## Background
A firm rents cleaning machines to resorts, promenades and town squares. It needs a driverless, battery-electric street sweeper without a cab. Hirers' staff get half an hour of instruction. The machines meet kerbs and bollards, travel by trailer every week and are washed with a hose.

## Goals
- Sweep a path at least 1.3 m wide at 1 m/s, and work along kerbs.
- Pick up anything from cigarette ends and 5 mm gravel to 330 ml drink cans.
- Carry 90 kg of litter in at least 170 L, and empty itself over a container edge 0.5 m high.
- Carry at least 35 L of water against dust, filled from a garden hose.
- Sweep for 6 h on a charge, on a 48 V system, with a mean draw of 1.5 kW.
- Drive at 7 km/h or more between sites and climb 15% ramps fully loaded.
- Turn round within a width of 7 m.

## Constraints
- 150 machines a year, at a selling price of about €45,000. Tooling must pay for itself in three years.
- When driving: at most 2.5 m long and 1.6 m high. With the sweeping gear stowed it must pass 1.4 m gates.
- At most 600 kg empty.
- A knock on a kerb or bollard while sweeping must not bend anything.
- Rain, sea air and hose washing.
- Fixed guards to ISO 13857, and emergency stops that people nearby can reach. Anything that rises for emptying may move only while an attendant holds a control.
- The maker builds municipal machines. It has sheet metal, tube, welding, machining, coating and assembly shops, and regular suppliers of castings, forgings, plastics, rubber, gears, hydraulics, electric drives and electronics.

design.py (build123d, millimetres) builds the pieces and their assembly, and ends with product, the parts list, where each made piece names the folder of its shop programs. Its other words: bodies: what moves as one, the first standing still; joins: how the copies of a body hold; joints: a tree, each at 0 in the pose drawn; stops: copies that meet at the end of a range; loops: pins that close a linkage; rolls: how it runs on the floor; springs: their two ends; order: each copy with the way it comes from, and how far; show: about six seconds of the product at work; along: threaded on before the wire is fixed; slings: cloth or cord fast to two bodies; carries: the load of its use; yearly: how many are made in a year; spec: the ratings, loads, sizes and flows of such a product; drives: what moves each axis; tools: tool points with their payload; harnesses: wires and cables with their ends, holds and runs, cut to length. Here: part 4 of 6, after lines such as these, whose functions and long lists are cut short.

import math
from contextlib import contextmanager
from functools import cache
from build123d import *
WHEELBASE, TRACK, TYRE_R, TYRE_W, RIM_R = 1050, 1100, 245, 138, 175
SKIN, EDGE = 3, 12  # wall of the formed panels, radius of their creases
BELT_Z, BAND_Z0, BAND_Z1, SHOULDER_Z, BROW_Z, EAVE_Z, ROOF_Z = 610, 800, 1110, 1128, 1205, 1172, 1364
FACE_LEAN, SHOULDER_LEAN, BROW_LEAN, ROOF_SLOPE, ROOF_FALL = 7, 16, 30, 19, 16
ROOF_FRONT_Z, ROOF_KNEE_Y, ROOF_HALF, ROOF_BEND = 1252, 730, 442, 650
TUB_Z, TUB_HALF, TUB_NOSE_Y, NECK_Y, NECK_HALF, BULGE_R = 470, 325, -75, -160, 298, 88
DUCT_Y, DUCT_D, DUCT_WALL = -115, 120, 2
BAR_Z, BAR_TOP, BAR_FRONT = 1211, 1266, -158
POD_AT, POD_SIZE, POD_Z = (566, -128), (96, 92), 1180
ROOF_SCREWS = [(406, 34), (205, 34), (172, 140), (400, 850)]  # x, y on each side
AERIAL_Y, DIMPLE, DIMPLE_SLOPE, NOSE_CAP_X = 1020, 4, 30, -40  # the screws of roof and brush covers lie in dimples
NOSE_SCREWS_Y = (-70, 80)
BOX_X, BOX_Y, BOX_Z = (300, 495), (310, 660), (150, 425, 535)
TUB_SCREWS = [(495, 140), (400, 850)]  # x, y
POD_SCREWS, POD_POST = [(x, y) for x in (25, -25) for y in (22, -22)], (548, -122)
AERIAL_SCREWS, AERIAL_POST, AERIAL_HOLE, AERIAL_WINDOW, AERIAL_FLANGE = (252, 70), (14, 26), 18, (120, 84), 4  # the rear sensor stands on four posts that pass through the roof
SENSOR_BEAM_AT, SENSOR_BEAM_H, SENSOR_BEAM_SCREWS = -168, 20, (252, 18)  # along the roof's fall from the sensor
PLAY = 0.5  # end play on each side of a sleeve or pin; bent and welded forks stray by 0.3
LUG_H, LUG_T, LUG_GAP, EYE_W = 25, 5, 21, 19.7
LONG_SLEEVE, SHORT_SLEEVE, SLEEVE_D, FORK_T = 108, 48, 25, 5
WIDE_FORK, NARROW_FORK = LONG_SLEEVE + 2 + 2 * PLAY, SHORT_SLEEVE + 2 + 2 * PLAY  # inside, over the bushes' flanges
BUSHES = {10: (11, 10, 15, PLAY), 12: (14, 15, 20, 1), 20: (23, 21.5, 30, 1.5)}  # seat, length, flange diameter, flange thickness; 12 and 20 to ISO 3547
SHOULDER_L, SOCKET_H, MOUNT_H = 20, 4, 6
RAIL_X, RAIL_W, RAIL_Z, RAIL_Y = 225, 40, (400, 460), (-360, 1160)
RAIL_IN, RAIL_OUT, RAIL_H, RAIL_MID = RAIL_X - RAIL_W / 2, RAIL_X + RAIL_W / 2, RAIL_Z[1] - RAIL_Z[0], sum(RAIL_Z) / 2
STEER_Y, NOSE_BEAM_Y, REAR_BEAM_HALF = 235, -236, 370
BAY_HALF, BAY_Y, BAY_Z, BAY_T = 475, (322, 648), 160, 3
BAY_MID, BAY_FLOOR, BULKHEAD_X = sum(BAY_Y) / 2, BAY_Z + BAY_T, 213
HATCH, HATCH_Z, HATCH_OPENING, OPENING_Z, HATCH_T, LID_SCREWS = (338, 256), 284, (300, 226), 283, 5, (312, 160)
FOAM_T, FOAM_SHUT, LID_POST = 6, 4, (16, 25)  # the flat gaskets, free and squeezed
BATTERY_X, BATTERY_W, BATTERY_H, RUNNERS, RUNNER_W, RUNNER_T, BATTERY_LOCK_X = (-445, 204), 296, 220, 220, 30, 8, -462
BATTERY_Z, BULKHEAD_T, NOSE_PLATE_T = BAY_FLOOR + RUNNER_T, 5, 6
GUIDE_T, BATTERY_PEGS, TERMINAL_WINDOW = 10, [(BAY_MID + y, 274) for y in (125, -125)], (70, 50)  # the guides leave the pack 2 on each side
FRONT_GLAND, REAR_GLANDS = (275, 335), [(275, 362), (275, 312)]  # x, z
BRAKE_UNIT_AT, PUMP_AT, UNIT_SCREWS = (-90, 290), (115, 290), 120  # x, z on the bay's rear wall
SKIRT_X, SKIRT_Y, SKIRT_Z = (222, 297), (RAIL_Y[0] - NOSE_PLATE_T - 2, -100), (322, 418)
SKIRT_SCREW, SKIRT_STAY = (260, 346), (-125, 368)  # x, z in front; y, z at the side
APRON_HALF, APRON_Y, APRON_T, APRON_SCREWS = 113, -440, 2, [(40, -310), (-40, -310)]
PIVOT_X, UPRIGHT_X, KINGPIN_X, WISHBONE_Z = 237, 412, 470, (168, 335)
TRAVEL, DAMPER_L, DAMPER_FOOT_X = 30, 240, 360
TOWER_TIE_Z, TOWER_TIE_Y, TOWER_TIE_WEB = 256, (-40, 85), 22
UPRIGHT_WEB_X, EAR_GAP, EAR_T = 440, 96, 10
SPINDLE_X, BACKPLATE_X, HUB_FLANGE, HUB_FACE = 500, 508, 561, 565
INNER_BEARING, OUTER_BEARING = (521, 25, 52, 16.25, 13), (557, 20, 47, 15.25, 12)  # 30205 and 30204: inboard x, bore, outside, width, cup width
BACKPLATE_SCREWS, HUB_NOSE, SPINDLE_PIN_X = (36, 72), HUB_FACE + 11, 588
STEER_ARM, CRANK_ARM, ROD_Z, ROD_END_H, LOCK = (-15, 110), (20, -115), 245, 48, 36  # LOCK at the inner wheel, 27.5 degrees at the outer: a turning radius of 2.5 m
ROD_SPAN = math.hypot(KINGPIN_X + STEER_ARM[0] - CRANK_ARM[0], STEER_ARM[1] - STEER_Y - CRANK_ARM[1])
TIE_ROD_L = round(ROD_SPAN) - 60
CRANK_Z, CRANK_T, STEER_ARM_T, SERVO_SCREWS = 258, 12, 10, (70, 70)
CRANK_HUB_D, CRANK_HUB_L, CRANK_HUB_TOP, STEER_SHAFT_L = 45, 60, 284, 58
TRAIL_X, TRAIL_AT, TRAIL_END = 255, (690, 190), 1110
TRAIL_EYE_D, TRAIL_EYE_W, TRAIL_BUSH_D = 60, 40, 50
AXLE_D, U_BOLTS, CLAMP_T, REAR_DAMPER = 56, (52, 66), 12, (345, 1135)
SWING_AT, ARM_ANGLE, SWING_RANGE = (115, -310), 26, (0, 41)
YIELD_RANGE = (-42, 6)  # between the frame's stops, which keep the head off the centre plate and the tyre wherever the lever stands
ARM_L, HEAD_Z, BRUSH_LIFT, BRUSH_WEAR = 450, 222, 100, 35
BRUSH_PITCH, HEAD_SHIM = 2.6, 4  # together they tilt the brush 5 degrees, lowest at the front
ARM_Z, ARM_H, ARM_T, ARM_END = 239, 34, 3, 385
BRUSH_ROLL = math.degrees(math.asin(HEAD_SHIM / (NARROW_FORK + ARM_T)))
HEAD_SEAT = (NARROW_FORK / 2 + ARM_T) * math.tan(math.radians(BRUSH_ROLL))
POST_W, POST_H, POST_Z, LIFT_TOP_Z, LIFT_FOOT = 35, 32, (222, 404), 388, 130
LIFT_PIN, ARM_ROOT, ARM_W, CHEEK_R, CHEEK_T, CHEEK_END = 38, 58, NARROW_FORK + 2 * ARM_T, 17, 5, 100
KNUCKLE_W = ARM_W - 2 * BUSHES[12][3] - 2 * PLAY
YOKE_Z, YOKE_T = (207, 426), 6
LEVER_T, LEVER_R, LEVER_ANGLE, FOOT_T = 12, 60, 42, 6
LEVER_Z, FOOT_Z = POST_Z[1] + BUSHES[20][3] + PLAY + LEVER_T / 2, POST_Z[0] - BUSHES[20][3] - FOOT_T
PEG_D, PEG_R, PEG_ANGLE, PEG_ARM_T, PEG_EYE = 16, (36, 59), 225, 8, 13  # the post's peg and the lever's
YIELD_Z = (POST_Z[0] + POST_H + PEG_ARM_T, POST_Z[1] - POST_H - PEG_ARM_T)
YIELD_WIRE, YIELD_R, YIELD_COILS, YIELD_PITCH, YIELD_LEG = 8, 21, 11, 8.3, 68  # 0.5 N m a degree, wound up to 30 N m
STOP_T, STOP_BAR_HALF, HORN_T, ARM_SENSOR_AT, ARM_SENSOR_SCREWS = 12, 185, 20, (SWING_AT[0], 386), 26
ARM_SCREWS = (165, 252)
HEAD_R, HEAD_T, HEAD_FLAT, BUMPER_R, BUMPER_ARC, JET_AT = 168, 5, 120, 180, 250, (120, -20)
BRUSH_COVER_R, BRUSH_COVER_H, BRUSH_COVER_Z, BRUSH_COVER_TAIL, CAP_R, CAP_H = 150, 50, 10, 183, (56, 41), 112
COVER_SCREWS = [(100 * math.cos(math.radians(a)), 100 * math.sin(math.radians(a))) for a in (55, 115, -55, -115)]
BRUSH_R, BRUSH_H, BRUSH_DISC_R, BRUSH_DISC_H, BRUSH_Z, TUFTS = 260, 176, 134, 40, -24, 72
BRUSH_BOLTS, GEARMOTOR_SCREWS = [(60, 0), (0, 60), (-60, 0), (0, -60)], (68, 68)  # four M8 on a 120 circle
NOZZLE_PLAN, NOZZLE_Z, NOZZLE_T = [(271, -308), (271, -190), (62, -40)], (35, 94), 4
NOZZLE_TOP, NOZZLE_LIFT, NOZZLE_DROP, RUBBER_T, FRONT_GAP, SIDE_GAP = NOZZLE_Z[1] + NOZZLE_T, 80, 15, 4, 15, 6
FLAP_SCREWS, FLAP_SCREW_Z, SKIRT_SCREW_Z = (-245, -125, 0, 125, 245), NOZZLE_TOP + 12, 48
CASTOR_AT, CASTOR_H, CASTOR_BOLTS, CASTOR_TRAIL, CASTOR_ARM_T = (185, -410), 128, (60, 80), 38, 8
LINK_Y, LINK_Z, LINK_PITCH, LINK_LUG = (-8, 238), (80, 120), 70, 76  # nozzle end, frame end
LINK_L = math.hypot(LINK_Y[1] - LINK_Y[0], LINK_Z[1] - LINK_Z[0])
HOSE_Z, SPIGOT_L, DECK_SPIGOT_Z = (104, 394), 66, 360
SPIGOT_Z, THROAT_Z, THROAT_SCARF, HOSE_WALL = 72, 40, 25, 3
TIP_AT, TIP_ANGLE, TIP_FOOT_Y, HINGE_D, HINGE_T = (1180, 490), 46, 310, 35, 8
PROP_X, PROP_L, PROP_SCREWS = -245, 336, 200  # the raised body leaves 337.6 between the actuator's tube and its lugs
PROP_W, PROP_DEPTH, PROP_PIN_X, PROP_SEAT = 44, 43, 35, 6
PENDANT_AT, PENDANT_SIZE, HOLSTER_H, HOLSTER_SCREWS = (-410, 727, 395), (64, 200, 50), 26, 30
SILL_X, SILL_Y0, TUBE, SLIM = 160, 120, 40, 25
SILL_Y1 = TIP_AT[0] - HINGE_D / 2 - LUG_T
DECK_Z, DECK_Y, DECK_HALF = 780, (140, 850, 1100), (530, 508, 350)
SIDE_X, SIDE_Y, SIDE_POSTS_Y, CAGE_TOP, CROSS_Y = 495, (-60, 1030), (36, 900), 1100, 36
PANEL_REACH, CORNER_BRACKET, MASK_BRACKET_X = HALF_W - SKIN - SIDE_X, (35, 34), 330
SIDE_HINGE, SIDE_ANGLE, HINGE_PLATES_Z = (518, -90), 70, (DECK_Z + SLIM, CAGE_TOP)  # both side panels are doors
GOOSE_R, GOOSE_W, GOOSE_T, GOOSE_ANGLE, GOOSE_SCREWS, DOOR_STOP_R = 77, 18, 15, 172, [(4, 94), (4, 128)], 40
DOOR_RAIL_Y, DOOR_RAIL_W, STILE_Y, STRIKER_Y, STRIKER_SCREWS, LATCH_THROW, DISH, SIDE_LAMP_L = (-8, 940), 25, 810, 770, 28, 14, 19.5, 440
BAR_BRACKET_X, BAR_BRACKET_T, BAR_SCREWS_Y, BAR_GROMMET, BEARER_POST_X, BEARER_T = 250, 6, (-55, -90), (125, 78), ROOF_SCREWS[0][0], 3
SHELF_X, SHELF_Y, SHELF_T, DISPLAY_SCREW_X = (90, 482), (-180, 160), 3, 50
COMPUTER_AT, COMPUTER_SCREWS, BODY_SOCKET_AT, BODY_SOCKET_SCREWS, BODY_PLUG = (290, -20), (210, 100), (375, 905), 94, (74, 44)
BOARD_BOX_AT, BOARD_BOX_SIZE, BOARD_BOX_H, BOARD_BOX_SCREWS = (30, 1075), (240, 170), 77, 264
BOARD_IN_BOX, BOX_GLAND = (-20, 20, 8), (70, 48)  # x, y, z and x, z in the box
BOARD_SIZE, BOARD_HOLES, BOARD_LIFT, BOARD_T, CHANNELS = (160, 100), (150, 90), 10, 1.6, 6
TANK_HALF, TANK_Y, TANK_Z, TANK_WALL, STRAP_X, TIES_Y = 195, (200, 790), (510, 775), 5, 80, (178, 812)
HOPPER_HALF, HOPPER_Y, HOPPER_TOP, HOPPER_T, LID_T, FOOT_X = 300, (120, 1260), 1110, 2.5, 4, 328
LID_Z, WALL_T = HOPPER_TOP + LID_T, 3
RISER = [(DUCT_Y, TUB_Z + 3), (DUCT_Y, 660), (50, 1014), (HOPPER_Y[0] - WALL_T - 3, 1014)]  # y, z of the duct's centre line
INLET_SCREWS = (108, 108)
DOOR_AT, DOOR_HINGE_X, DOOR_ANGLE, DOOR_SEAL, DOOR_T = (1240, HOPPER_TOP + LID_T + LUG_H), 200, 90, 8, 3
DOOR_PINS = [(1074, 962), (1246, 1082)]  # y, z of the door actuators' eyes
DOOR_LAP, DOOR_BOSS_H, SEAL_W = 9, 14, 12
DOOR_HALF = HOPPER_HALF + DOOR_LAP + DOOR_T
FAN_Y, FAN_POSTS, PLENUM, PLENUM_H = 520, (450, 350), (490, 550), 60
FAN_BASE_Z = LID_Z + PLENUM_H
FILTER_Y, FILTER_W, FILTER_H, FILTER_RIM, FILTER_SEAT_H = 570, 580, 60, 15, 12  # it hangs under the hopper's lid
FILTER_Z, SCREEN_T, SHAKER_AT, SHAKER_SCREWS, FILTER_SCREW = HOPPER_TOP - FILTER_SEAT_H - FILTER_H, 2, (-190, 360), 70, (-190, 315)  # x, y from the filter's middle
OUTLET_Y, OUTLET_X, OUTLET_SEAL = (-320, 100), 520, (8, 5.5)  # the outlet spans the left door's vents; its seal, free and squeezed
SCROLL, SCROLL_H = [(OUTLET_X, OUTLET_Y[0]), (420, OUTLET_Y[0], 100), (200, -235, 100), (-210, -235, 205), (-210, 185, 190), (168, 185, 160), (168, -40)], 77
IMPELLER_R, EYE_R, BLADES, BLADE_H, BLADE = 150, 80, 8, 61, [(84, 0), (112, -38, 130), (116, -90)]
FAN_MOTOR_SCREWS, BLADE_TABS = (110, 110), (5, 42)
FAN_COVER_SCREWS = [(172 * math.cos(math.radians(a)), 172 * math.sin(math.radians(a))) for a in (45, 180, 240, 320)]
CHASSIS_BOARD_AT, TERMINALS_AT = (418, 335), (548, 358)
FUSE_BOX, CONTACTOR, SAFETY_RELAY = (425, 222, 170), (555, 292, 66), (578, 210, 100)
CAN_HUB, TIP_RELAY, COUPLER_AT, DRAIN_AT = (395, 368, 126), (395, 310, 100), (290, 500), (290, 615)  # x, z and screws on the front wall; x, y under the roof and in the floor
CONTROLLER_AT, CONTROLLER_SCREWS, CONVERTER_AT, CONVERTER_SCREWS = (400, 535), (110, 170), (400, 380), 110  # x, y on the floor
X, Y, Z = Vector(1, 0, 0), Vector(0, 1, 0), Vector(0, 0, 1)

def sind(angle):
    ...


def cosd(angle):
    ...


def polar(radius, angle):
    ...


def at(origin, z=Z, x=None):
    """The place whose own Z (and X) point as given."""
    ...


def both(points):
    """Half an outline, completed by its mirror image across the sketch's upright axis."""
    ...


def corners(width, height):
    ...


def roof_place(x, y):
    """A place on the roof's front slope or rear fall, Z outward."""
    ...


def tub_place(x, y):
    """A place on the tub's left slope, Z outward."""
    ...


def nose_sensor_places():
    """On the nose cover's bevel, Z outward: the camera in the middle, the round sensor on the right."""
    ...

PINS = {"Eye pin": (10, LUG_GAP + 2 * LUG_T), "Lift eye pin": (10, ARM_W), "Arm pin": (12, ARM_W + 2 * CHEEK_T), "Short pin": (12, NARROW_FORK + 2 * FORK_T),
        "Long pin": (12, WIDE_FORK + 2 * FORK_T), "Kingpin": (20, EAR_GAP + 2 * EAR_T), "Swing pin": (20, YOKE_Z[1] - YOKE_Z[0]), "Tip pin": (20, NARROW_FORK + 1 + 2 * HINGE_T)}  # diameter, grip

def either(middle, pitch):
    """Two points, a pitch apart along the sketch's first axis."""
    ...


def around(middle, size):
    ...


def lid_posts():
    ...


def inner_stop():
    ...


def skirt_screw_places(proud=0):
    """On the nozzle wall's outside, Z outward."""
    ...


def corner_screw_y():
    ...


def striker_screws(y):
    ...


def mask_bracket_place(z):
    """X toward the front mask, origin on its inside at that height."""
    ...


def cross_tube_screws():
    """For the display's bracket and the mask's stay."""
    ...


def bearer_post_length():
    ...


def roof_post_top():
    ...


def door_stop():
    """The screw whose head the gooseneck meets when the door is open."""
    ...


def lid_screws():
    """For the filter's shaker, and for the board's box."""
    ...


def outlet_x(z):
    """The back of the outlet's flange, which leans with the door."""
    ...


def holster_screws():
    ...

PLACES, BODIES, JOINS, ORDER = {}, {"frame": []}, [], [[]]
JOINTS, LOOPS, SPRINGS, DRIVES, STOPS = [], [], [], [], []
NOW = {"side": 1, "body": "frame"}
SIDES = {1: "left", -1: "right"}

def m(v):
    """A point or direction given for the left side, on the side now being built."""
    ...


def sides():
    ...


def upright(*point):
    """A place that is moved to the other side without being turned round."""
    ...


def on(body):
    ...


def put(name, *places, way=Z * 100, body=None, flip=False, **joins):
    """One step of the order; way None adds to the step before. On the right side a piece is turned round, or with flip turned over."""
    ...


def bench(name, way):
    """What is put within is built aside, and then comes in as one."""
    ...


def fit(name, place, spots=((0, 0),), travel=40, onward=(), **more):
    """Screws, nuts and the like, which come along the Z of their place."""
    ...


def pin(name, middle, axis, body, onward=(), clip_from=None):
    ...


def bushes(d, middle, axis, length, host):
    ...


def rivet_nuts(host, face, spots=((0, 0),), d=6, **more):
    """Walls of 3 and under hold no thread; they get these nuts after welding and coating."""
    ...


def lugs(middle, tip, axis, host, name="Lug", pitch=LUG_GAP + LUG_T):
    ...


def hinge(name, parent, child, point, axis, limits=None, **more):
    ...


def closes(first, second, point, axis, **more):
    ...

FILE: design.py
def strut(name, pieces, joint, top, foot, axis, way, force=None, speed=None):
    """An actuator or damper from a pin on a hinge's fixed side to one on its moving side. force: N, speed: mm a second."""
    along, centre, about = (foot - top).normalized(), Vector(m(joint["at"])), Vector(m(joint["axis"])) * NOW["side"]
    feet = [centre + (foot - centre).rotate(Axis((0, 0, 0), about), angle) for angle in joint["range"]]
    shut, full = sorted((p - top).length - (foot - top).length for p in feet)
    case = put(pieces[0], at(top, along, axis.cross(along)), way=way, body=name)
    if NOW["side"] < 0 and pieces[0] == "Lift actuator":
        PLACES[pieces[0]][-1] *= Rot(0, 0, 180)
    rod = put(pieces[1], at(foot, along, axis.cross(along)), way=None, body=name + " rod")
    hinge(name + " eye", joint["on"], name, top, axis)
    JOINTS.append({"name": name + " stroke", "type": "slide", "on": name, "moves": name + " rod", "at": m(foot), "axis": m(along), "range": [round(shut - 0.2, 1), round(full + 0.2, 1)]})
    closes(name + " rod", joint["moves"], foot, axis)
    if force:
        torque = min(abs((p - centre).cross((p - top).normalized()).dot(about)) for p in feet) * force / 1000
        DRIVES.append({"joint": joint["name"], "by": [case, rod], "rated": round(torque), "peak": round(1.3 * torque), "speed": round(speed * (joint["range"][1] - joint["range"][0]) / (full - shut), 1), "brake": True})


def coil_over(name, pieces, joint, top, foot, axis):
    along = (foot - top).normalized()
    strut(name, pieces, joint, top, foot, axis, along * 300)
    spring = put(pieces[2], at(top + along * 44, along, axis), way=None, body=name)
    SPRINGS.append({"copy": spring, "from": [name, m(top + along * 44)], "to": [name + " rod", m(foot - along * 42)]})


def degrees(rise, radius):
    return round(math.degrees(math.asin(rise / radius)), 1)


WISHBONE_SWING, TRAIL_SWING = degrees(TRAVEL, UPRIGHT_X - PIVOT_X), degrees(TRAVEL, WHEELBASE - TRAIL_AT[0])
ARM_LIFT, LINK_SWING = degrees(BRUSH_LIFT, ARM_L - LIFT_PIN), 2 * degrees(NOZZLE_LIFT / 2, LINK_L)
ARM_DROP, LINK_DROP = degrees(BRUSH_WEAR, ARM_L - LIFT_PIN), degrees(NOZZLE_DROP, LINK_L)
DAMPER_FOOT = Vector(DAMPER_FOOT_X, 0, WISHBONE_Z[0] + 5 + LUG_H)
DAMPER_TOP = Vector(RAIL_OUT + LUG_H, 0, DAMPER_FOOT.Z + math.sqrt(DAMPER_L ** 2 - (DAMPER_FOOT_X - RAIL_OUT - LUG_H) ** 2))
REAR_FOOT = Vector(*REAR_DAMPER, TRAIL_AT[1] - TUBE / 2 + LUG_H)
REAR_TOP = REAR_FOOT + Z * DAMPER_L

ARM = Pos(*SWING_AT) * Rot(0, 0, -ARM_ANGLE)
HEAD = ARM * Pos(ARM_L, 0, HEAD_Z + HEAD_SEAT) * Rot(0, BRUSH_PITCH, 0) * Pos(0, 0, -HEAD_SEAT) * Rot(BRUSH_ROLL, 0, 0)
SWING_TOP = Vector(RAIL_IN - LUG_H, -136, LEVER_Z + (LEVER_T + SHOULDER_L) / 2)
NOZZLE_HOOK = Vector(0, 0, RAIL_Z[0] - LUG_H)
TIP_FOOT, TIP_TOP = Vector(RAIL_X, TIP_FOOT_Y, RAIL_Z[1] + LUG_H), Vector(RAIL_X, DECK_Y[1], DECK_Z - TUBE - LUG_H)
BULKHEAD = at((BULKHEAD_X, 0, 0), X, Y)
BODY_SOCKET = at((*BODY_SOCKET_AT, DECK_Z - TUBE), -Z)
BOX_PORT = at((BOARD_BOX_AT[0] + BOX_GLAND[0], BOARD_BOX_AT[1] - BOARD_BOX_SIZE[1] / 2, LID_Z + BOX_GLAND[1]), -Y)
SENSOR_TRAY = roof_place(0, AERIAL_Y) * Pos(0, 0, -AERIAL_POST[1])
SENSOR_BEAM = SENSOR_TRAY * Pos(0, SENSOR_BEAM_AT, -BEARER_T)


def spot(frame, *point):
    return (frame * Pos(*point)).position


def rear_wall(x, z):
    return at((x, BAY_Y[1], z), Y, -X)


def front_wall(x, z):
    return at((x, BAY_Y[0] + BAY_T, z), Y, -X)


def hatch(s):
    """On an end of the bay, Z outward, Y up."""
    return at((s * BAY_HALF, BAY_MID, HATCH_Z), X * s, Y * s)


REAR_FACE = at((0, RAIL_Y[1] + RAIL_W, RAIL_MID), Y, -X)
REAR_UNITS = [("Brake unit", rear_wall(*BRAKE_UNIT_AT)), ("Water pump", rear_wall(*PUMP_AT)), ("Charging socket", REAR_FACE)]


def weld_frame():
    rails = put("Rail", *(at((s * RAIL_X, sum(RAIL_Y) / 2, RAIL_MID), Y, Z) for s in SIDES))
    members = put("Cross member", *(at((0, y, RAIL_MID), X, Y) for y in (0, STEER_Y)), weld=rails)
    rear = put("Rear member", at((0, RAIL_Y[1] + RAIL_W / 2, RAIL_MID), X, Y), weld=rails)
    beam = put("Nose beam", at((0, NOSE_BEAM_Y, RAIL_Z[0] - TUBE / 2), X, Y), way=-Z * 100, weld=rails)
    with bench("bay", -Z * 100):
        bay = put("Bay", Pos())
        bulkhead = put("Bulkhead", BULKHEAD, way=X * 320, weld=bay)
        put("Battery runner", *(Pos(0, BAY_MID + s * RUNNERS / 2, BAY_FLOOR) for s in SIDES), way=-X * 720, weld=bay)
        put("Battery guide", *(at((0, y + s * BAY_T, BATTERY_Z + RUNNER_W / 2), Y * s) for s, y in zip(SIDES, BAY_Y)), way=-X * 720, weld=bay)
        frames = [fit("Bay frame", hatch(s), weld=bay) for s in SIDES]
        put("Hanger", *(at((s * TRAIL_X, BAY_Y[1], TRAIL_AT[1]), Z, Y) for s in SIDES), way=Y * 60, weld=bay)
        put("Link fork", at((0, BAY_Y[0], LINK_Z[1]), Z, -Y), way=-Y * 60, weld=bay)
    JOINS.extend([bay, rail, "weld"] for rail in rails)
    JOINS.append([bulkhead, rails[0], "weld"])
    put("Cabinet roof", Pos(0, BAY_MID, RAIL_Z[0]), way=-Y * 330, weld=[bay, rails[0], frames[0]])
    put("Servo plate", Pos(0, STEER_Y, RAIL_Z[0]), way=-Z * 100, weld=members[1])
    yoke = put("Swing yoke", Pos(), way=-Y * 150, weld=beam)
    gussets = put("Yoke gusset", *(at((s * 100, NOSE_BEAM_Y - TUBE / 2, RAIL_Z[0] - TUBE), X, Y) for s in SIDES), way=-Z * 200, weld=[beam, yoke])
    put("Stop bar", Pos(0, NOSE_BEAM_Y - TUBE / 2, POST_Z[0] + HORN_T / 2), way=-Z * 100, weld=[yoke, *gussets])
    with bench("deck spigot", Z * 150):
        spigot = put("Deck spigot", Pos(0, DUCT_Y, DECK_SPIGOT_Z))
        plate = put("Spigot plate", Pos(0, 0, RAIL_Z[0]), weld=spigot)
        put("Deck flange", Pos(0, DUCT_Y, RAIL_Z[1] - 3), weld=spigot)
    JOINS.extend([plate, other, "weld"] for other in (beam, members[0]))
    lugs(NOZZLE_HOOK, -Z, X, members[0])
    for _, rail in zip(sides(), rails, strict=True):
        tower = put("Tower", Pos(RAIL_IN, 0), way=-Z * 100, weld=rail)
        put("Tower plate", at((PIVOT_X + 11, 0, sum(WISHBONE_Z) / 2), X, Y), way=X * 60, weld=tower)
        put("Nose plate", at((0, RAIL_Y[0] - NOSE_PLATE_T / 2, 0), -Y, X), way=-Y * 60, flip=True, weld=rail)
        put("Skirt stay", Pos(0, SKIRT_STAY[0]), way=-Z * 60, weld=rail)
        put("Stop block", Pos(inner_stop().X, NOSE_BEAM_Y - TUBE / 2 - YOKE_T, YIELD_Z[0] - 1 - STOP_T / 2), way=-Y * 150, flip=True, weld=yoke)
        lugs(DAMPER_TOP, X, Y, rail, "Damper lug")
        lugs(SWING_TOP, -X, Z, rail)
        lugs(TIP_FOOT, Z, X, rail)
        lugs(REAR_TOP, -Y, -X, rear, "Damper lug")
        lugs(Vector(SILL_X, *TIP_AT), Z, X, rear, "Hinge lug", PINS["Tip pin"][1] - HINGE_T)
    put("Tower tie", Pos(0, 0, TOWER_TIE_Z), way=-Z * 150, weld=["Tower-1", "Tower-2"])
    put("Pendant bracket", Pos(0, 0, RAIL_MID), way=-X * 100, weld=rails[1])
    for k, _ in enumerate(sides(), 1):
        rivet_nuts(f"Rail-{k}", Pos(RAIL_X, 0, RAIL_Z[1]), [(0, y) for y in NOSE_SCREWS_Y])
        rivet_nuts(f"Skirt stay-{k}", at((SKIRT_X[1] - 2, *SKIRT_STAY), X))
    rivet_nuts(bay, Pos(0, 0, BAY_FLOOR), around(CONTROLLER_AT, CONTROLLER_SCREWS) + either(CONVERTER_AT, CONVERTER_SCREWS), 5, onward=[X * 250])
    for (_, place), host in zip(REAR_UNITS, (bay, bay, rear)):
        rivet_nuts(host, place, either((0, 0), UNIT_SCREWS))
    rivet_nuts(rear, REAR_FACE, either((-PROP_X, 0), PROP_SCREWS))
    for x, z, pitch in (CAN_HUB, TIP_RELAY):
        rivet_nuts(bay, front_wall(x, z), either((0, 0), pitch), 5, onward=[X * 250])
    put("Body pad", *(Pos(s * SILL_X, STEER_Y, RAIL_Z[1]) for s in SIDES), glue=members[1])
    put("Duct seal", Pos(0, DUCT_Y, RAIL_Z[1]), glue="Deck flange-1")


def fit_cabinet():
    for name, place in (("Gland", at((FRONT_GLAND[0], BAY_Y[0], FRONT_GLAND[1]), -Y)), ("Main gland", rear_wall(*REAR_GLANDS[0])), ("Motor gland", rear_wall(*REAR_GLANDS[1]))):
        fit(name, place)
        fit("Gland nut", place * Pos(0, 0, -BAY_T) * Rot(180, 0, 0))
    for name, (y, z, pitch) in (("Fuse box", FUSE_BOX), ("Contactor", CONTACTOR), ("Safety relay", SAFETY_RELAY)):
        fit(name, BULKHEAD, [(y, z)], 120, [Y * (BAY_MID - y), X * 200])
        fit("Cap screw M5x8", BULKHEAD * Pos(0, 0, 3), either((y, z), pitch))
    fit_board(BULKHEAD * Pos(*CHASSIS_BOARD_AT))
    fit("Drain valve", Pos(*DRAIN_AT, BAY_FLOOR), onward=[X * 250])
    for name, middle, screws in (("Traction controller", CONTROLLER_AT, corners(*CONTROLLER_SCREWS)), ("Converter", CONVERTER_AT, either((0, 0), CONVERTER_SCREWS))):
        put(name, Pos(*middle, BAY_FLOOR), way=[Z * 12, X * 200])
        fit("Cap screw M5x12", Pos(*middle, BAY_FLOOR + 3), screws, 80, [X * 250])
    for name, (x, z, pitch) in (("CAN hub", CAN_HUB), ("Tip relay", TIP_RELAY)):
        fit(name, front_wall(x, z), onward=[X * 250])
        fit("Cap screw M5x12", front_wall(x, z) * Pos(0, 0, 3), either((0, 0), pitch), 60, [X * 250])
    fit("Ethernet coupler", at((*COUPLER_AT, RAIL_Z[0]), -Z, Y), onward=[X * 250], glue="Cabinet roof-1")
    holster = fit("Pendant holster", at(PENDANT_AT, -X, -Y))
    fit("Cap screw M5x8", at(PENDANT_AT, -X, -Y) * Pos(0, 0, 3), holster_screws())
    fit("Pendant", at(PENDANT_AT, -X, -Y), travel=100, clamp=holster)
    for name, place in REAR_UNITS:
        fit(name, place)
        fit("Cap screw M6x16", place * Pos(0, 0, 3), either((0, 0), UNIT_SCREWS))
    fit("Charging cap", REAR_FACE, press="Charging socket-1")
    stowed = at(spot(REAR_FACE, -PROP_X, 0), X, Y)
    with bench("safety strut", Y * 60):
        prop = put("Safety strut", stowed)
        for name, angle in (("Strut foot", 0), ("Strut head", 180)):
            fit(name, stowed * Rot(angle, 0, 0) * Pos(0, 0, PROP_L / 2 - PROP_SEAT), weld=prop)
        fit("Strut pin", Pos(spot(stowed, PROP_PIN_X, PROP_W / 2 + 3)), travel=50, snap=prop)
    fit("Cap screw M6x16", REAR_FACE * Pos(0, 0, 3), either((-PROP_X, 0), PROP_SCREWS))
    for name, points, joins in (("Battery peg", BATTERY_PEGS, {}), ("Terminal seal", [TERMINALS_AT], {"glue": "Bulkhead-1"})):
        put(name, *(at((BULKHEAD_X - BULKHEAD_T, *p), -X) for p in points), way=-X * 760, **joins)
    put("Battery", Pos(0, BAY_MID, BATTERY_Z), way=-X * 760)
    fit("Cap screw M6x12", Pos(BATTERY_LOCK_X, BAY_MID, BATTERY_Z + 6), [(0, s * RUNNERS / 2) for s in SIDES])


def fit_board(place):
    fit("Standoff", place, corners(*BOARD_HOLES))
    fit("Drive board", place * Pos(0, 0, BOARD_LIFT))
    fit("Cap screw M3x6", place * Pos(0, 0, BOARD_LIFT + BOARD_T), corners(*BOARD_HOLES))


def wishbone(name, z, way, sprung=False):
    inner, outer = Vector(PIVOT_X, 0, z), Vector(UPRIGHT_X, 0, z)
    with bench(on(name), way):
        plate = put("Lower wishbone" if sprung else "Upper wishbone", Pos(inner))
        sleeves = [put(piece, at(p, Y), weld=plate) for piece, p in (("Long sleeve", inner), ("Short sleeve", outer))]
        if sprung:
            lugs(DAMPER_FOOT, Z, Y, plate)
        bushes(12, inner, Y, LONG_SLEEVE, sleeves[0])
        bushes(12, outer, Y, SHORT_SLEEVE, sleeves[1])
    pin("Long pin", inner, -Y, "frame")
    return name


def fit_front_corner(side):
    (low, high), centre, axle = WISHBONE_Z, Vector(KINGPIN_X, 0, TYRE_R), at((0, 0, TYRE_R), X, Z)
    joint = hinge(f"{side} front suspension", "frame", f"{side} lower wishbone", (PIVOT_X, 0, low), -Y, (-WISHBONE_SWING, WISHBONE_SWING))
    upper = wishbone(f"{side} upper wishbone", high, X * 100)
    coil_over(f"{side} front damper", ("Damper", "Damper rod", "Coil spring"), joint, DAMPER_TOP, DAMPER_FOOT, Y)
    pin("Eye pin", DAMPER_TOP, -Y, "frame")
    lower = wishbone(f"{side} lower wishbone", low, -Z * 100, sprung=True)
    pin("Eye pin", DAMPER_FOOT, -Y, lower)
    with bench(carrier := on(f"{side} upright"), X * 100):
        web = put("Upright", at((UPRIGHT_WEB_X, 0, 0), Z, -X))
        lugs(centre, X, Z, web, "Kingpin ear", EAR_GAP + EAR_T)
    for z in WISHBONE_Z:
        pin("Short pin", Vector(UPRIGHT_X, 0, z), -Y, carrier)
    with bench(knuckle := on(f"{side} knuckle"), X * 120):
        boss = put("Knuckle boss", Pos(centre))
        spindle = put("Spindle", axle, way=X * 60, weld=boss)
        put("Steering arm", Pos(KINGPIN_X, 0, ROD_Z - 18), way=Y * 60, flip=True, weld=boss)
        bushes(20, centre, Z, EAR_GAP - 2 * BUSHES[20][3] - 2 * PLAY, boss)
    pin("Kingpin", centre, Z, carrier)
    wheel = f"{side} front wheel"
    put("Brake backplate", axle * Rot(0, 0, -90), way=X * 120)
    fit("Cap screw M8x12", axle * Pos(0, 0, BACKPLATE_X + 3), corners(*BACKPLATE_SCREWS))
    with bench(f"{side} hub", X * 120):
        hub = put("Hub", axle, body=wheel)
        for name, place in (("Inner", axle * Pos(0, 0, INNER_BEARING[0] + INNER_BEARING[3]) * Rot(180, 0, 0)), ("Outer", axle * Pos(0, 0, OUTER_BEARING[0]))):
            fit(f"{name} bearing cup", place, body=wheel, press=hub)
            put(f"{name} bearing cone", place, way=None)
        put("Hub seal", axle * Pos(0, 0, BACKPLATE_X + 4.5), way=-X * 30, body=wheel, press=hub)
    fit("Washer M16", axle * Pos(0, 0, OUTER_BEARING[0] + OUTER_BEARING[3]))
    fit("Spindle nut", axle * Pos(0, 0, OUTER_BEARING[0] + OUTER_BEARING[3] + 3))  # sets the bearings' play
    put("Spindle pin", axle * Pos(0, 0, SPINDLE_PIN_X) * Rot(0, 90, 0), way=Z * 60, press=spindle)
    fit("Grease cap", axle * Pos(0, 0, HUB_NOSE), body=wheel, press=hub)
    put("Brake drum", axle, way=X * 120, body=wheel)
    hinge(upper, "frame", upper, (PIVOT_X, 0, high), -Y)
    hinge(carrier, lower, carrier, (UPRIGHT_X, 0, low), Y)
    closes(upper, carrier, (UPRIGHT_X, 0, high), Y)
    hinge(f"{side} kingpin", carrier, knuckle, centre, Z)
    hinge(wheel, knuckle, wheel, (TRACK / 2, 0, TYRE_R), X)


def crank_swing():
    """How far the crank turns until the inner wheel is on its lock stop."""
    ball, arm = Vector(KINGPIN_X, -STEER_Y) + Vector(STEER_ARM).rotate(Axis.Z, LOCK), Vector(CRANK_ARM)
    return round(math.degrees(math.acos((ball.length ** 2 + arm.length ** 2 - ROD_SPAN ** 2) / (2 * ball.length * arm.length))) - arm.get_angle(ball), 2)


def fit_steering():
    top, hub, swing = Pos(0, STEER_Y, RAIL_Z[0]), at((0, STEER_Y, CRANK_HUB_TOP), Z, -Y), crank_swing()
    with bench("steering gear", [-Z * 4, -X * 700]):
        servo = put("Steering servo", top * Pos(0, 0, -6), body="frame")
        shaft = put("Steering shaft", hub, way=None, body=on("crank"))
        with bench("crank", -Z * 80):
            put("Crank hub", hub, weld=put("Steering crank", at((0, STEER_Y, CRANK_Z), Z, -Y)))
        end_screw(hub * Pos(0, 0, -CRANK_HUB_L))
    fit("Cap screw M8x20", top, corners(*SERVO_SCREWS), body="frame")
    hinge("steering", "frame", "crank", hub.position, Z, (-swing, swing))
    STOPS.extend({"joint": "steering", "at": -s * swing, "between": [f"Steering arm-{k}", f"Upright-{k}"]} for k, s in enumerate(SIDES, 1))
    DRIVES.append({"joint": "steering", "by": [servo, shaft], "rated": 120, "peak": 240, "speed": 30})  # 1.27 N m x 100 x 0.95
    for side in sides():
        inner, outer = Vector(CRANK_ARM[0], STEER_Y + CRANK_ARM[1], ROD_Z), Vector(KINGPIN_X + STEER_ARM[0], STEER_ARM[1], ROD_Z)
        middle, along, knuckle = (inner + outer) / 2, (outer - inner).normalized(), f"{side} knuckle"
        with bench(rod := on(f"{side} tie rod"), [Y * 60, X * 600]):
            put("Tie rod", at(middle, along, Z))
            for end, s, body in ((inner, -1, "crank"), (outer, 1, knuckle)):
                fit("Jam nut M10", at(middle + along * s * TIE_ROD_L / 2, along * s, Z))
                put("Rod end", at(end, Z, -along * s), way=along * s * 40)
                put("Rod end ball", Pos(end), way=None, body=body)
        for end, way, t, body in ((inner, -Z, CRANK_T, "crank"), (outer, Z, STEER_ARM_T, knuckle)):
            put("Ball spacer", at(end - way * 13, way), way=Y * 40, body=body)
            fit("Bolt M10x45", at(end + way * 7, way), travel=55, body=body)
            fit("Lock nut M10", at(end - way * (13 + t), -way), travel=25, body=body)
        JOINTS.append({"name": rod, "type": "ball", "on": "crank", "moves": rod, "at": m(inner), "axis": m(along)})
        closes(rod, knuckle, outer, Z, type="ball")


def end_screw(place):
    """Holds a hub on its keyed shaft, from below."""
    for name, z in (("End washer", 0), ("Lock washer M8", 2.5), ("Bolt M8x16", 5)):
        fit(name, place * Rot(180, 0, 0) * Pos(0, 0, z), travel=20)


def fit_rear_axle():
    pivot = Vector(TRAIL_X, *TRAIL_AT)
    joint = hinge("rear suspension", "frame", "rear axle", pivot, X, (-TRAIL_SWING, TRAIL_SWING))
    start, under = TRAIL_AT[0] + TRAIL_EYE_D / 2, TRAIL_AT[1] - TUBE / 2 - CLAMP_T
    for side in sides():
        coil_over(f"{side} rear damper", ("Rear damper", "Rear damper rod", "Rear spring"), joint, REAR_TOP, REAR_FOOT, X)
        pin("Eye pin", REAR_TOP, X, "frame")
    with bench(on("rear axle"), -Z * 250):
        axle = put("Rear axle", Pos(0, WHEELBASE, TYRE_R))
        for side in sides():
            shaft = put("Half shaft", at((0, WHEELBASE, TYRE_R), X, Z), way=None, body=f"{side} rear wheel")
            hinge(f"{side} rear wheel", "rear axle", f"{side} rear wheel", (TRACK / 2, WHEELBASE, TYRE_R), X)
            DRIVES.append({"joint": f"{side} rear wheel", "by": [axle, shaft], "rated": 100, "peak": 170, "speed": 520, "brake": True})  # 2 kW at 2150 rpm, 25:1: one motor and one brake serve both wheels through the differential
        for side in sides():
            with bench(f"{side} trailing arm", -Z * 100):
                tube = put("Trailing arm", at((TRAIL_X, (start + LUG_T + TRAIL_END) / 2, TRAIL_AT[1]), Y))
                cap = put("End cap", at((TRAIL_X, start, TRAIL_AT[1]), Y), weld=tube)
                fit("Trailing bush", at(pivot, X), travel=60, press=put("Trailing eye", at(pivot - X * TRAIL_EYE_W / 2, X), weld=cap))
            put("U bolt", *(Pos(TRAIL_X + s * U_BOLTS[0] / 2, WHEELBASE, TYRE_R) for s in SIDES), way=Z * 160)
            with bench(f"{side} clamp plate", -Z * 100):
                lugs(REAR_FOOT, Z, X, put("Clamp plate", Pos(TRAIL_X, WHEELBASE, under + CLAMP_T / 2), flip=True))
            fit("Lock nut M10", at((TRAIL_X, WHEELBASE, under), -Z), corners(*U_BOLTS))
    for _ in sides():
        pin("Short pin", pivot, X, "frame")
        pin("Eye pin", REAR_FOOT, X, "rear axle")


def rubber_screws(place, spots=((0, 0),), nuts_from=-Z):
    """place: on the rubber's outside."""
    fit("Large washer M5", place, spots)
    fit("Button screw M5x16", place * Pos(0, 0, 1), spots)
    fit("Lock nut M5", place * Pos(0, 0, -RUBBER_T - NOZZLE_T) * Rot(180, 0, 0), spots, 15, [nuts_from * 120])


def fit_nozzle():
    front, rear = (Vector(0, y, z) for y, z in zip(LINK_Y, LINK_Z))
    along, rise = (rear - front).normalized(), Z * LINK_PITCH
    up = X.cross(along)
    hook = front + along * LINK_LUG + up * (3 + LUG_H)
    joint = hinge("nozzle lift", "frame", "lower link", rear, -X, (-LINK_DROP, LINK_SWING))
    strut("nozzle actuator", ("Nozzle actuator", "Nozzle rod"), joint, NOZZLE_HOOK, hook, X, -Z * 300, 750, 13)
    pin("Eye pin", NOZZLE_HOOK, -X, "frame", [Y * 130, -X * 700])
    for name, lift in (("upper link", rise), ("lower link", Vector())):
        with bench(on(name), -Z * 150):
            plate = put("Nozzle link" if lift.length else "Lower link", at(front + lift, up, along))
            sleeves = [put("Long sleeve", at(p + lift, X), way=along * s * 40, weld=plate) for p, s in ((front, -1), (rear, 1))]
            if not lift.length:
                lugs(hook, up, X, plate)
            for p, sleeve in zip((front, rear), sleeves):
                bushes(12, p + lift, X, LONG_SLEEVE, sleeve)
        pin("Long pin", rear + lift, X, "frame")
    pin("Eye pin", hook, X, "lower link")
    on("frame")
    with bench("hose", -Z * 300):
        hose = put("Suction hose", Pos(0, DUCT_Y), press="Deck spigot-1")
        cuff = put("Hose cuff", Pos(0, DUCT_Y, HOSE_Z[0]), way=None, body="nozzle", press="Nozzle spigot-1")
        put("Hose clamp", Pos(0, DUCT_Y, HOSE_Z[1] - 16), clamp=hose)
        put("Hose clamp", Pos(0, DUCT_Y, HOSE_Z[0] + 16), way=-Z * 100, body="nozzle", clamp=cuff)
    with bench(on("nozzle"), -Z * 200):
        wall = put("Nozzle wall", Pos())
        top = put("Nozzle top", Pos(0, 0, NOZZLE_Z[1]), weld=wall)
        put("Nozzle lip", Pos(0, NOZZLE_PLAN[0][1]), way=-Y * 60, weld=top)
        put("Nozzle spigot", Pos(0, DUCT_Y, SPIGOT_Z), weld=top)
        put("Nozzle fork", at((0, NOZZLE_PLAN[-1][1], LINK_Z[0]), Z, Y), way=Y * 60, weld=wall)
        for _ in sides():
            block = put("Castor block", at((CASTOR_AT[0], NOZZLE_PLAN[0][1] + 38, (NOZZLE_TOP + CASTOR_H) / 2), X, Y), weld=top)
            put("Castor arm", upright(*CASTOR_AT, CASTOR_H), weld=block)
        throat = put("Nozzle throat", at((0, DUCT_Y, THROAT_Z), Z, -Y), way=-Z * 100, glue="Nozzle spigot-1")
        put("Hose clamp", Pos(0, DUCT_Y, SPIGOT_Z + 9), way=-Z * 100, clamp=throat)
        put("Nozzle skirt", Pos(), way=-Z * 60)
        for place in skirt_screw_places(RUBBER_T):
            rubber_screws(place)
        put("Nozzle flap", Pos(0, NOZZLE_PLAN[0][1]), way=-Z * 100)
        rubber_screws(at((0, NOZZLE_PLAN[0][1] - RUBBER_T, FLAP_SCREW_Z), -Y), [(x, 0) for x in FLAP_SCREWS], Z)
        for side in sides():
            seat, axle = upright(*CASTOR_AT, CASTOR_H), Vector(CASTOR_AT[0], CASTOR_AT[1] + CASTOR_TRAIL, 50)
            put("Castor plate", seat, way=-Z * 150)
            put("Castor fork", seat, way=None, body=f"{side} castor")
            put("Castor wheel", at(axle, X), way=None, body=f"{side} castor wheel")
            fit("Bolt M8x25", seat * Pos(0, 0, CASTOR_ARM_T), corners(*CASTOR_BOLTS))
            fit("Lock nut M8", seat * Pos(0, 0, -3) * Rot(180, 0, 0), corners(*CASTOR_BOLTS), 18)
            hinge(f"{side} castor", "nozzle", f"{side} castor", seat.position, Z)
            hinge(f"{side} castor wheel", f"{side} castor", f"{side} castor wheel", axle, X)
    for p in (front, front + rise):
        pin("Long pin", p, X, "nozzle")
    hinge("upper link", "frame", "upper link", rear + rise, -X)
    hinge("nozzle pin", "lower link", "nozzle", front, X)
    closes("upper link", "nozzle", front + rise, X)


def fit_brush_arm(side):
    out, across, axis = Plane(ARM).x_dir, Plane(ARM).y_dir, Plane(HEAD).z_dir
    middle, pivot = spot(ARM, 0, 0, sum(POST_Z) / 2), spot(ARM, LIFT_PIN, 0, ARM_Z)
    top, foot, crank = spot(ARM, POST_W / 2 + LUG_H, 0, LIFT_TOP_Z), spot(ARM, LIFT_FOOT, 0, ARM_Z), spot(ARM, *polar(LEVER_R, LEVER_ANGLE), SWING_TOP.Z)
    lever, post, arm, brush = (f"{side} {name}" for name in ("lever", "post", "arm", "brush"))
    pegs = ARM * Rot(0, 0, PEG_ANGLE)
    inward, ends = Plane(pegs).x_dir, (ARM * Pos(0, 0, POST_Z[0]) * Rot(180, 0, 0), ARM * Pos(0, 0, POST_Z[1]))
    sensor = at((ARM_SENSOR_AT[0], NOSE_BEAM_Y - TUBE / 2 - YOKE_T, ARM_SENSOR_AT[1]), -Y)
    fit("Arm sensor", sensor, body=on("frame"))
    fit("Cap screw M4x8", sensor * Pos(0, 0, 3), either((0, 0), ARM_SENSOR_SCREWS))
    with bench(on(post), -Y * 200):
        bars = put("Swing post", *(ARM * Pos(0, 0, z) for z in (POST_Z[0] + POST_H / 2, POST_Z[1] - POST_H / 2)))
        arms = [put("Peg arm", pegs * Pos(0, 0, z), way=inward * 80, weld=bar) for z, bar in zip((YIELD_Z[0] - PEG_ARM_T, YIELD_Z[1]), bars)]
        put("Spring peg", pegs * Pos(PEG_R[0], 0, YIELD_Z[0] - PEG_ARM_T), way=Z * 160, weld=arms)
        knuckle = put("Arm knuckle", at(pivot, across, out), way=out * 40, weld=bars[0])
        lugs(top, out, across, bars[1])
        horn = put("Stop arm", ARM * Pos(0, 0, POST_Z[0] + HORN_T / 2), way=-Z * 40, flip=True, weld=bars[0])
        for place, bar in zip(ends, bars):
            fit("Bush 20", place, press=bar)
        fit("Short bush 12", at(pivot - across * KNUCKLE_W / 2, -across), press=knuckle)
        fit("Short bush 12", at(pivot + across * KNUCKLE_W / 2, across), travel=11.5, onward=[-Z * 60], press=knuckle)
        with bench(f"{side} yield spring", -inward * 120):
            put("Mandrel", ARM * Pos(0, 0, YIELD_Z[0] + PLAY / 2))
            spring = put("Yield spring", pegs * Pos(0, 0, middle.Z), way=Z * 120)
        with bench(on(lever), inward * 100):
            plates = [put("Swing lever", ARM * Pos(0, 0, LEVER_Z), flip=True)]
            peg = put("Stop peg", pegs * Pos(PEG_R[1], 0, FOOT_Z), way=-Z * 30, weld=plates[0])
            plates.append(put("Lever foot", pegs * Pos(0, 0, FOOT_Z), way=-Z * 30, weld=peg))
            fit("Lever bush", ARM * Pos(0, 0, LEVER_Z + LEVER_T / 2), press=plates[0])
            fit("Foot bush", ARM * Pos(0, 0, FOOT_Z) * Rot(180, 0, 0), press=plates[1])
    pin("Swing pin", spot(ARM, 0, 0, sum(YOKE_Z) / 2), Z, "frame")
    swing = hinge(f"{side} swing", "frame", lever, spot(ARM, 0, 0, LEVER_Z), -Z, SWING_RANGE)
    hinge(f"{side} yield", lever, post, middle, Z, YIELD_RANGE)
    lift = hinge(f"{side} lift", post, arm, pivot, -across, (-ARM_DROP, ARM_LIFT))
    strut(f"{side} swing actuator", ("Short actuator", "Short rod"), swing, SWING_TOP, crank, -Z, [Z * 0.3, Y * 3.5 - X * 24, Z * 100], 1200, 9)
    pin("Eye pin", SWING_TOP, Z, "frame")
    fit("Shoulder screw", Pos(crank - Z * SHOULDER_L / 2), body=lever)
    strut(f"{side} lift actuator", ("Lift actuator", "Lift rod"), lift, top, foot, across, foot - top, 750, 13)
    pin("Eye pin", top, across, post)
    with bench(on(arm), (foot - top) * 0.6):
        beam = put("Brush arm", ARM)
        for s in SIDES:
            put("Arm cheek", at(pivot + across * s * (ARM_W + CHEEK_T) / 2, -across, out), way=across * s * 40, flip=True, weld=beam)
        shim = put("Head shim", HEAD * Pos((ARM_END - ARM_L - HEAD_FLAT) / 2, -(NARROW_FORK + ARM_T) / 2), way=-axis * 60, weld=beam)
        plate = put("Head plate", HEAD, way=-axis * 60, weld=[beam, shim])
        fit("Cover post", HEAD, COVER_SCREWS, weld=plate)
        rivet_nuts(beam, ARM * Pos(0, 0, ARM_Z + ARM_H / 2), [(s, 0) for s in ARM_SCREWS])
        motor = fit("Brush motor", HEAD * Rot(0, 0, -90), travel=100)
        shaft = put("Brush motor shaft", HEAD * Pos(0, 0, -8), way=None, body=brush)
        fit("Cap screw M5x12", HEAD * Pos(0, 0, 6), corners(*GEARMOTOR_SCREWS))
        jet = HEAD * Rot(0, 0, JET_AT[1]) * Pos(JET_AT[0], 0)
        put("Spray jet", jet * Pos(0, 0, -HEAD_T), way=-axis * 60)
        fit("Jam nut M10", jet)
        put("Brush hub", HEAD, way=-axis * 60, body=on(brush))
        end_screw(HEAD * Pos(0, 0, -36))
        put("Bumper", HEAD, way=Plane(HEAD).x_dir * 320, body=on(arm), glue=plate)
    pin("Arm pin", pivot, -across, arm, clip_from=-Z * 250)
    pin("Lift eye pin", foot, -across, arm)
    hinge(brush, arm, brush, HEAD.position, -axis)
    block = f"Stop block-{len(PLACES['Stop arm'])}"
    STOPS.extend({"joint": f"{side} yield", "at": angle, "between": pair} for angle, pair in zip(YIELD_RANGE, ([arms[0], block], [horn, "Stop bar-1"])))
    tips = [xyz(spot(PLACES["Yield spring"][-1], r, s * (PEG_D + YIELD_WIRE) / 2, s * YIELD_COILS * YIELD_PITCH / 2)) for r, s in zip(PEG_R, (-1, 1))]
    SPRINGS.append({"copy": spring, "from": [post, tips[0]], "to": [lever, tips[1]], "window": True})
    DRIVES.append({"joint": brush, "by": [motor, shaft], "rated": 8, "peak": 16, "speed": 900})  # 150 W at 3000 rpm, 20:1


def dress_brush_arm(side):
    out, across, axis = Plane(ARM).x_dir, Plane(ARM).y_dir, Plane(HEAD).z_dir
    put("Arm cover", ARM, way=[Z * 12, out * 28, Z * 28, out * 58, Z * 22, -across * 200], body=on(f"{side} arm"))
    for name, z in (("Washer M6", 3), ("Cap screw M6x16", 4.6)):
        fit(name, ARM * Pos(0, 0, ARM_Z + ARM_H / 2 + z), [(s, 0) for s in ARM_SCREWS])
    fit("Brush cover", HEAD, travel=130)
    fit("Sealing washer", HEAD * Pos(0, 0, BRUSH_COVER_H - DIMPLE), COVER_SCREWS)
    fit("Button screw M6x12", HEAD * Pos(0, 0, BRUSH_COVER_H - DIMPLE + 1.3), COVER_SCREWS)
    put("Brush", HEAD * Pos(0, 0, BRUSH_Z), way=-axis * 60, body=on(f"{side} brush"))
    for name, z in (("Large washer M8", 12), ("Bolt M8x25", 14)):
        fit(name, HEAD * Pos(0, 0, BRUSH_Z - z) * Rot(180, 0, 0), BRUSH_BOLTS)


def fit_tip_actuators():
    tip = hinge("tip", on("frame"), "body", (SILL_X, *TIP_AT), -X, (0, TIP_ANGLE))
    for side in sides():
        strut(f"{side} tip actuator", ("Tip actuator", "Tip rod"), tip, TIP_FOOT, TIP_TOP, X, Z * 100, 4000, 21)
        pin("Eye pin", TIP_FOOT, X, "frame")


def close_bay():
    on("frame")
    fit("Lid gasket", hatch(1) * Pos(0, 0, HATCH_T), glue="Bay frame-1")  # the pack on the other side has a sealed case of its own
    for s, side in SIDES.items():
        seat, face = hatch(s) * Pos(0, 0, HATCH_T + FOAM_SHUT), hatch(s) * Pos(0, 0, BOX_X[1] - BAY_HALF)
        fit("Lid spacer", hatch(s) * Pos(0, 0, HATCH_T), corners(*LID_SCREWS))
        with bench(f"{side} bay lid", X * s * 100):
            fit("Lid post", face * Pos(0, 0, -SKIN - LID_POST[1]), lid_posts(), weld=put("Bay lid" if s > 0 else "Battery lid", seat))
        fit("Button screw M5x16", seat * Pos(0, 0, BAY_T), corners(*LID_SCREWS))
        put(f"Side box {side}", Pos(), way=X * s * 250)
        fit("Panel screw", face, lid_posts())


def fit_centre_plate():
    put("Centre plate", Pos(), way=-Y * 200, body=on("frame"))
    fit("Button screw M6x8", Pos(0, 0, YOKE_Z[1] + APRON_T), APRON_SCREWS)
    fit("Button screw M6x8", at((0, 0, YOKE_Z[0] - APRON_T), -Z, -X), APRON_SCREWS)


def dress_nose():
    on("frame")
    for s, side in SIDES.items():
        put(f"Nose skirt {side}", Pos(), way=X * s * 100)
    for _ in sides():
        fit("Button screw M6x8", at((SKIRT_SCREW[0], SKIRT_Y[0], SKIRT_SCREW[1]), -Y))
        fit("Button screw M6x16", at((SKIRT_X[1], *SKIRT_STAY), X))
    with bench("nose cover", Z * 100):
        fit("Nose cap", nose_sensor_places()[0], [(NOSE_CAP_X, 0)], glue=put("Nose cover", Pos()))
        for name, place in zip(("Nose camera", "Nose sensor"), nose_sensor_places()):
            through_panel(name, place)
    fit("Panel screw", Pos(0, 0, RAIL_Z[1] + SKIN), both([(RAIL_X, y) for y in NOSE_SCREWS_Y]))


def through_panel(name, place, nut="Panel nut M20", travel=15):
    fit(name, place, travel=60)
    fit(nut, place * Pos(0, 0, -SKIN) * Rot(180, 0, 0), travel=travel)

def weld_cage():
    sill_z, beam_z = TUB_Z + TUBE / 2, DECK_Z - TUBE / 2
    sills = put("Sill", *(at((s * SILL_X, (SILL_Y0 + SILL_Y1) / 2, sill_z), Y) for s in SIDES))
    ties = put("Sill tie", *(at((0, y, sill_z), X, Y) for y in TIES_Y), weld=sills)
    beams = []
    for name, y in zip(("Front beam", "Middle beam", "Tail beam"), DECK_Y):
        posts = [put("Deck post", Pos(s * SILL_X, y, (sill_z + beam_z) / 2), weld=sill) for s, sill in zip(SIDES, sills)]
        beams.append(put(name, at((0, y, beam_z), X, Y), weld=posts))
    tops, sleeves = [], []
    for _, sill in zip(sides(), sills, strict=True):
        cap = put("End cap", at((SILL_X, SILL_Y1, sill_z), Y), way=Y * 60, weld=sill)
        sleeves.append(put("Hinge sleeve", at((SILL_X, *TIP_AT), X), way=Y * 60, weld=cap))
        lugs(TIP_TOP, -Z, X, beams[1])
        for name, (_, y), beam in zip(("Front tub bracket", "Rear tub bracket"), TUB_SCREWS, beams):
            put(name, Pos(0, y), way=-Z * 60, weld=beam)
        rail = put("Side rail", at((SIDE_X, sum(SIDE_Y) / 2, DECK_Z + SLIM / 2), Y, Z), weld=beams[:2])
        put("Crush sleeve", *(at((SIDE_X - SLIM / 2, y, z), X) for y, z in striker_screws(STRIKER_Y)), way=X * 40, weld=rail)
        put("Shelf", Pos(0, 0, DECK_Z + SHELF_T / 2), flip=True, weld=[rail, beams[0]])
        posts = put("Side post", *(Pos(SIDE_X, y, (DECK_Z + CAGE_TOP) / 2) for y in SIDE_POSTS_Y), weld=rail)
        tops.append(put("Side rail", at((SIDE_X, sum(SIDE_Y) / 2, CAGE_TOP - SLIM / 2), Y, Z), weld=posts))
        for z, host in zip(HINGE_PLATES_Z, (rail, tops[-1])):
            put("Hinge plate", Pos(*SIDE_HINGE, z + HINGE_T / 2), flip=True, weld=host)
        head = roof_post_top()
        post = put("Roof post", upright(head.X, head.Y, (head.Z + DECK_Z) / 2), weld=beams[1])
        put("Roof pad", roof_place(*ROOF_SCREWS[-1]) * Pos(0, 0, -DIMPLE - SKIN), weld=post)
    put("Socket plate", BODY_SOCKET, way=Y * 100, weld=beams[1])
    sensor_beam = put("Sensor beam", SENSOR_BEAM * at((0, 0, -SENSOR_BEAM_H / 2), X, Y), way=Y * 100, weld=["Roof post-1", "Roof post-2"])
    cross = put("Cross tube", at((0, CROSS_Y, CAGE_TOP + SLIM / 2), X, Y), weld=tops)
    for s in SIDES:
        bracket = put("Bar bracket", Pos(s * BAR_BRACKET_X, 0), way=-Y * 100, weld=cross)
        put("Bar gusset", *(at((s * BAR_BRACKET_X + x, 0, 0), X, Y) for x in (18, -18)), way=-Y * 200, weld=bracket)
    posts = put("Bearer post", *(Pos(s * BEARER_POST_X, CROSS_Y, CAGE_TOP + SLIM + bearer_post_length() / 2) for s in SIDES), weld=cross)
    put("Roof bearer", roof_place(0, CROSS_Y) * Pos(0, 0, -DIMPLE - SKIN), weld=posts)
    for _, sleeve in zip(sides(), sleeves, strict=True):
        bushes(20, Vector(SILL_X, *TIP_AT), X, SHORT_SLEEVE, sleeve)
    for k, _ in enumerate(sides(), 1):
        for host, x, y, z in (*((tie, STRAP_X, y, TANK_Z[0]) for tie, y in zip(ties, TIES_Y)), *((beam, FOOT_X, y, DECK_Z) for beam, y in zip(beams, DECK_Y))):
            rivet_nuts(host, Pos(x, y, z))
        for rail, z in ((2 * k - 1, DECK_Z + SLIM), (2 * k, CAGE_TOP)):
            rivet_nuts(f"Side rail-{rail}", Pos(SIDE_X, corner_screw_y(), z))
        for name, screw in zip(("Front", "Rear"), TUB_SCREWS):
            rivet_nuts(f"{name} tub bracket-{k}", tub_place(*screw) * Pos(0, 0, -SKIN))
        for screw in ROOF_SCREWS:
            rivet_nuts(f"Roof pad-{k}" if screw[1] > ROOF_KNEE_Y else "Roof bearer-1", roof_place(*screw) * Pos(0, 0, -DIMPLE - SKIN))
        rivet_nuts(cross, Pos(0, CROSS_Y, CAGE_TOP + SLIM), [(x, 0) for x in cross_tube_screws()])
        rivet_nuts(f"Shelf-{k}", mask_bracket_place(DECK_Z + SHELF_T) * Pos(-PANEL_REACH, 0))
    rivet_nuts("Shelf-1", Pos(*COMPUTER_AT, DECK_Z + SHELF_T), corners(*COMPUTER_SCREWS), 5)
    rivet_nuts(sensor_beam, SENSOR_BEAM, corners(*SENSOR_BEAM_SCREWS))


def build_hopper():
    trough = put("Hopper trough", Pos())
    front = put("Hopper front", Pos(0, HOPPER_Y[0]), way=-Y * 60, weld=trough)
    with bench("hopper lid", Z * 100):
        lid = put("Hopper lid", Pos(0, 0, HOPPER_TOP), weld=[trough, front])
        for k in range(4):
            put("Filter guide", Pos(0, FILTER_Y, HOPPER_TOP - FILTER_SEAT_H / 2) * Rot(0, 0, 90 * k) * at(((FILTER_W - FILTER_RIM) / 2, FILTER_RIM / 2), Y), way=-Z * 60, weld=lid)
        with bench("litter screen", -Z * 100):
            put("Filter guide", at((0, FILTER_Y - (FILTER_W + FILTER_RIM) / 2, FILTER_Z + FILTER_SEAT_H / 2), X), weld=put("Litter screen", Pos(0, FILTER_Y, FILTER_Z), weld=lid))
        fit("Fan post", Pos(0, FAN_Y, LID_Z), corners(*FAN_POSTS), weld=lid)
        put("Plenum wall", at((0, FILTER_Y, LID_Z), Z, -X), weld=[lid, put("Plenum wall", Pos(0, FILTER_Y, LID_Z), weld=lid)])
        put("Baffle", Pos(), way=-Z * 60, weld=lid)
    for _ in sides():
        pad = fit("Boss pad", at((HOPPER_HALF, *DOOR_PINS[0]), X), weld=trough)
        fit("Door boss", at((DOOR_HALF, *DOOR_PINS[0]), X), weld=pad)
        put("Hopper foot", *(Pos(0, y) for y in DECK_Y), way=X * 60, weld=trough)
        lugs(Vector(DOOR_HINGE_X, *DOOR_AT), Z, X, lid, "Door lug")
    rivet_nuts(front, at((0, HOPPER_Y[0] - WALL_T, RISER[-1][1]), -Y), corners(*INLET_SCREWS))
    fit("Long rivet nut M6", Pos(0, 0, LID_Z), lid_screws(), 20, crimp=lid)
    put("Filter", Pos(0, FILTER_Y, FILTER_Z), way=Y * 1000)
    fit("Thumb screw", at((FILTER_SCREW[0], FILTER_Y + FILTER_SCREW[1], FILTER_Z - SCREEN_T), -Z), onward=[Y * 420])
    with bench(on("door"), Y * 150):
        door = put("Hopper door", Pos())
        put("Door knuckle", *(at((s * DOOR_HINGE_X, *DOOR_AT), X, Y) for s in SIDES), weld=door)
        put("Door rib", Pos(0, HOPPER_Y[1] + DOOR_SEAL, DECK_Z + 18), way=-Y * 80, weld=door)
        for _ in sides():
            fit("Door boss", at((DOOR_HALF, *DOOR_PINS[1]), X), weld=door)
        fit("Door seal", at((0, HOPPER_Y[1] + DOOR_SEAL, (DECK_Z + HOPPER_TOP + LID_T) / 2), -Y), travel=80, glue=door)
    for _ in sides():
        pin("Eye pin", Vector(DOOR_HINGE_X, *DOOR_AT), X, on("body"))
    top, foot = (Vector(DOOR_HALF + DOOR_BOSS_H + SHOULDER_L / 2, *p) for p in DOOR_PINS)
    joint = hinge("door", "body", "door", (DOOR_HINGE_X, *DOOR_AT), X, (0, DOOR_ANGLE))
    for side in sides():
        strut(f"{side} door actuator", ("Door actuator", "Door rod"), joint, top, foot, -X, X * 60, 750, 15)
        for p, body in ((top, "body"), (foot, "door")):
            fit("Shoulder screw", at(p - X * SHOULDER_L / 2, X), body=body)


def fit_fan():
    base = Pos(0, FAN_Y, FAN_BASE_Z)
    cover = base * Pos(0, 0, LID_T + SCROLL_H + WALL_T)
    with bench("scroll", [Z * 20, -Y * 50, Z * 250]):
        floor = put("Scroll floor", base)
        walls = [put(name, base * Pos(0, 0, LID_T), weld=floor) for name in ("Scroll wall", "Scroll tongue")]
        top, middle = put("Scroll top", base * Pos(0, 0, LID_T + SCROLL_H), weld=walls), FAN_BASE_Z + LID_T + SCROLL_H / 2
        outlet = at((outlet_x(middle), FAN_Y + sum(OUTLET_Y) / 2, middle), (cosd(SHOULDER_LEAN), 0, sind(SHOULDER_LEAN)), Y)
        flange = fit("Outlet flange", outlet, weld=[floor, top, *walls])
        rivet_nuts(top, cover, FAN_COVER_SCREWS)
        fit("Outlet seal", outlet * Pos(0, 0, WALL_T), glue=flange)
        fit("Plenum seal", at((0, FILTER_Y, FAN_BASE_Z), -Z), glue=floor)
    fit("Cap screw M8x20", base * Pos(0, 0, LID_T), corners(*FAN_POSTS), 110)
    fit("Blanking plug", cover, [(FAN_POSTS[0] / 2, -FAN_POSTS[1] / 2)])
    hub = cover * Pos(0, 0, LID_T - 14)
    with bench("fan", Z * 120):
        put("Fan cover", cover)
        motor = put("Fan motor", cover * Pos(0, 0, LID_T))
        shaft = put("Fan motor shaft", hub * Pos(0, 0, 6), way=None, body="impeller")
        fit("Button screw M6x12", cover * Rot(180, 0, 0), corners(*FAN_MOTOR_SCREWS))
        with bench(on("impeller"), -Z * 60):
            back = put("Impeller back", hub * Pos(0, 0, -WALL_T))
            put("Impeller hub", hub, weld=back)
            blades = put("Impeller blade", *(hub * Rot(0, 0, 360 * k / BLADES) * Pos(0, 0, -WALL_T - BLADE_H) for k in range(BLADES)), way=-Z * 60, weld=back)
            put("Impeller shroud", hub * Pos(0, 0, -2 * WALL_T - BLADE_H), way=-Z * 60, weld=blades)
        end_screw(hub * Pos(0, 0, -22))
    fit("Button screw M6x16", cover * Pos(0, 0, LID_T), FAN_COVER_SCREWS, body=on("body"))
    hinge("fan", "body", "impeller", spot(cover, 0, 0, 20), Z)
    DRIVES.append({"joint": "fan", "by": [motor, shaft], "rated": 3, "peak": 6, "speed": 27000})


def build_sensor_bar():
    core = put("Bar core", Pos(0, 0, BROW_Z))
    fit("Pod post", Pos(0, 0, BAR_Z), both([POD_POST]), weld=core)
    fit("Grommet", Pos(0, 0, BROW_Z), [BAR_GROMMET])
    for _ in sides():
        put("Dome sensor", Pos(*POD_AT, BROW_Z), way=-Z * 60)
        put("Pod cup", Pos(*POD_AT, BROW_Z), way=-Z * 80)
        fit("Tapping screw", Pos(*POD_AT, BAR_Z), POD_SCREWS)
    put("Lidar", Pos(0, -95, BAR_Z))
    fit("Cap screw M5x8", Pos(0, 0, BAR_Z + 3), either((0, -95), 160))


def fit_door_hinges():
    for side in sides():
        for k, z in enumerate(HINGE_PLATES_Z, 1):
            seat = Pos(*SIDE_HINGE, z + HINGE_T)
            with bench(f"{side} gooseneck {k}", Z * 100):
                neck = put("Gooseneck", seat * Pos(0, 0, PLAY + GOOSE_T / 2), flip=True, body=on(f"{side} side door"))
                fit("Bush 10", seat * Pos(0, 0, PLAY) * Rot(180, 0, 0), press=neck)
            fit("Hinge screw", seat, body=on("body"))
            stop = fit("Cap screw M6x8", seat, [door_stop()])
        STOPS.append({"joint": f"{side} side door", "at": SIDE_ANGLE, "between": [neck, stop]})
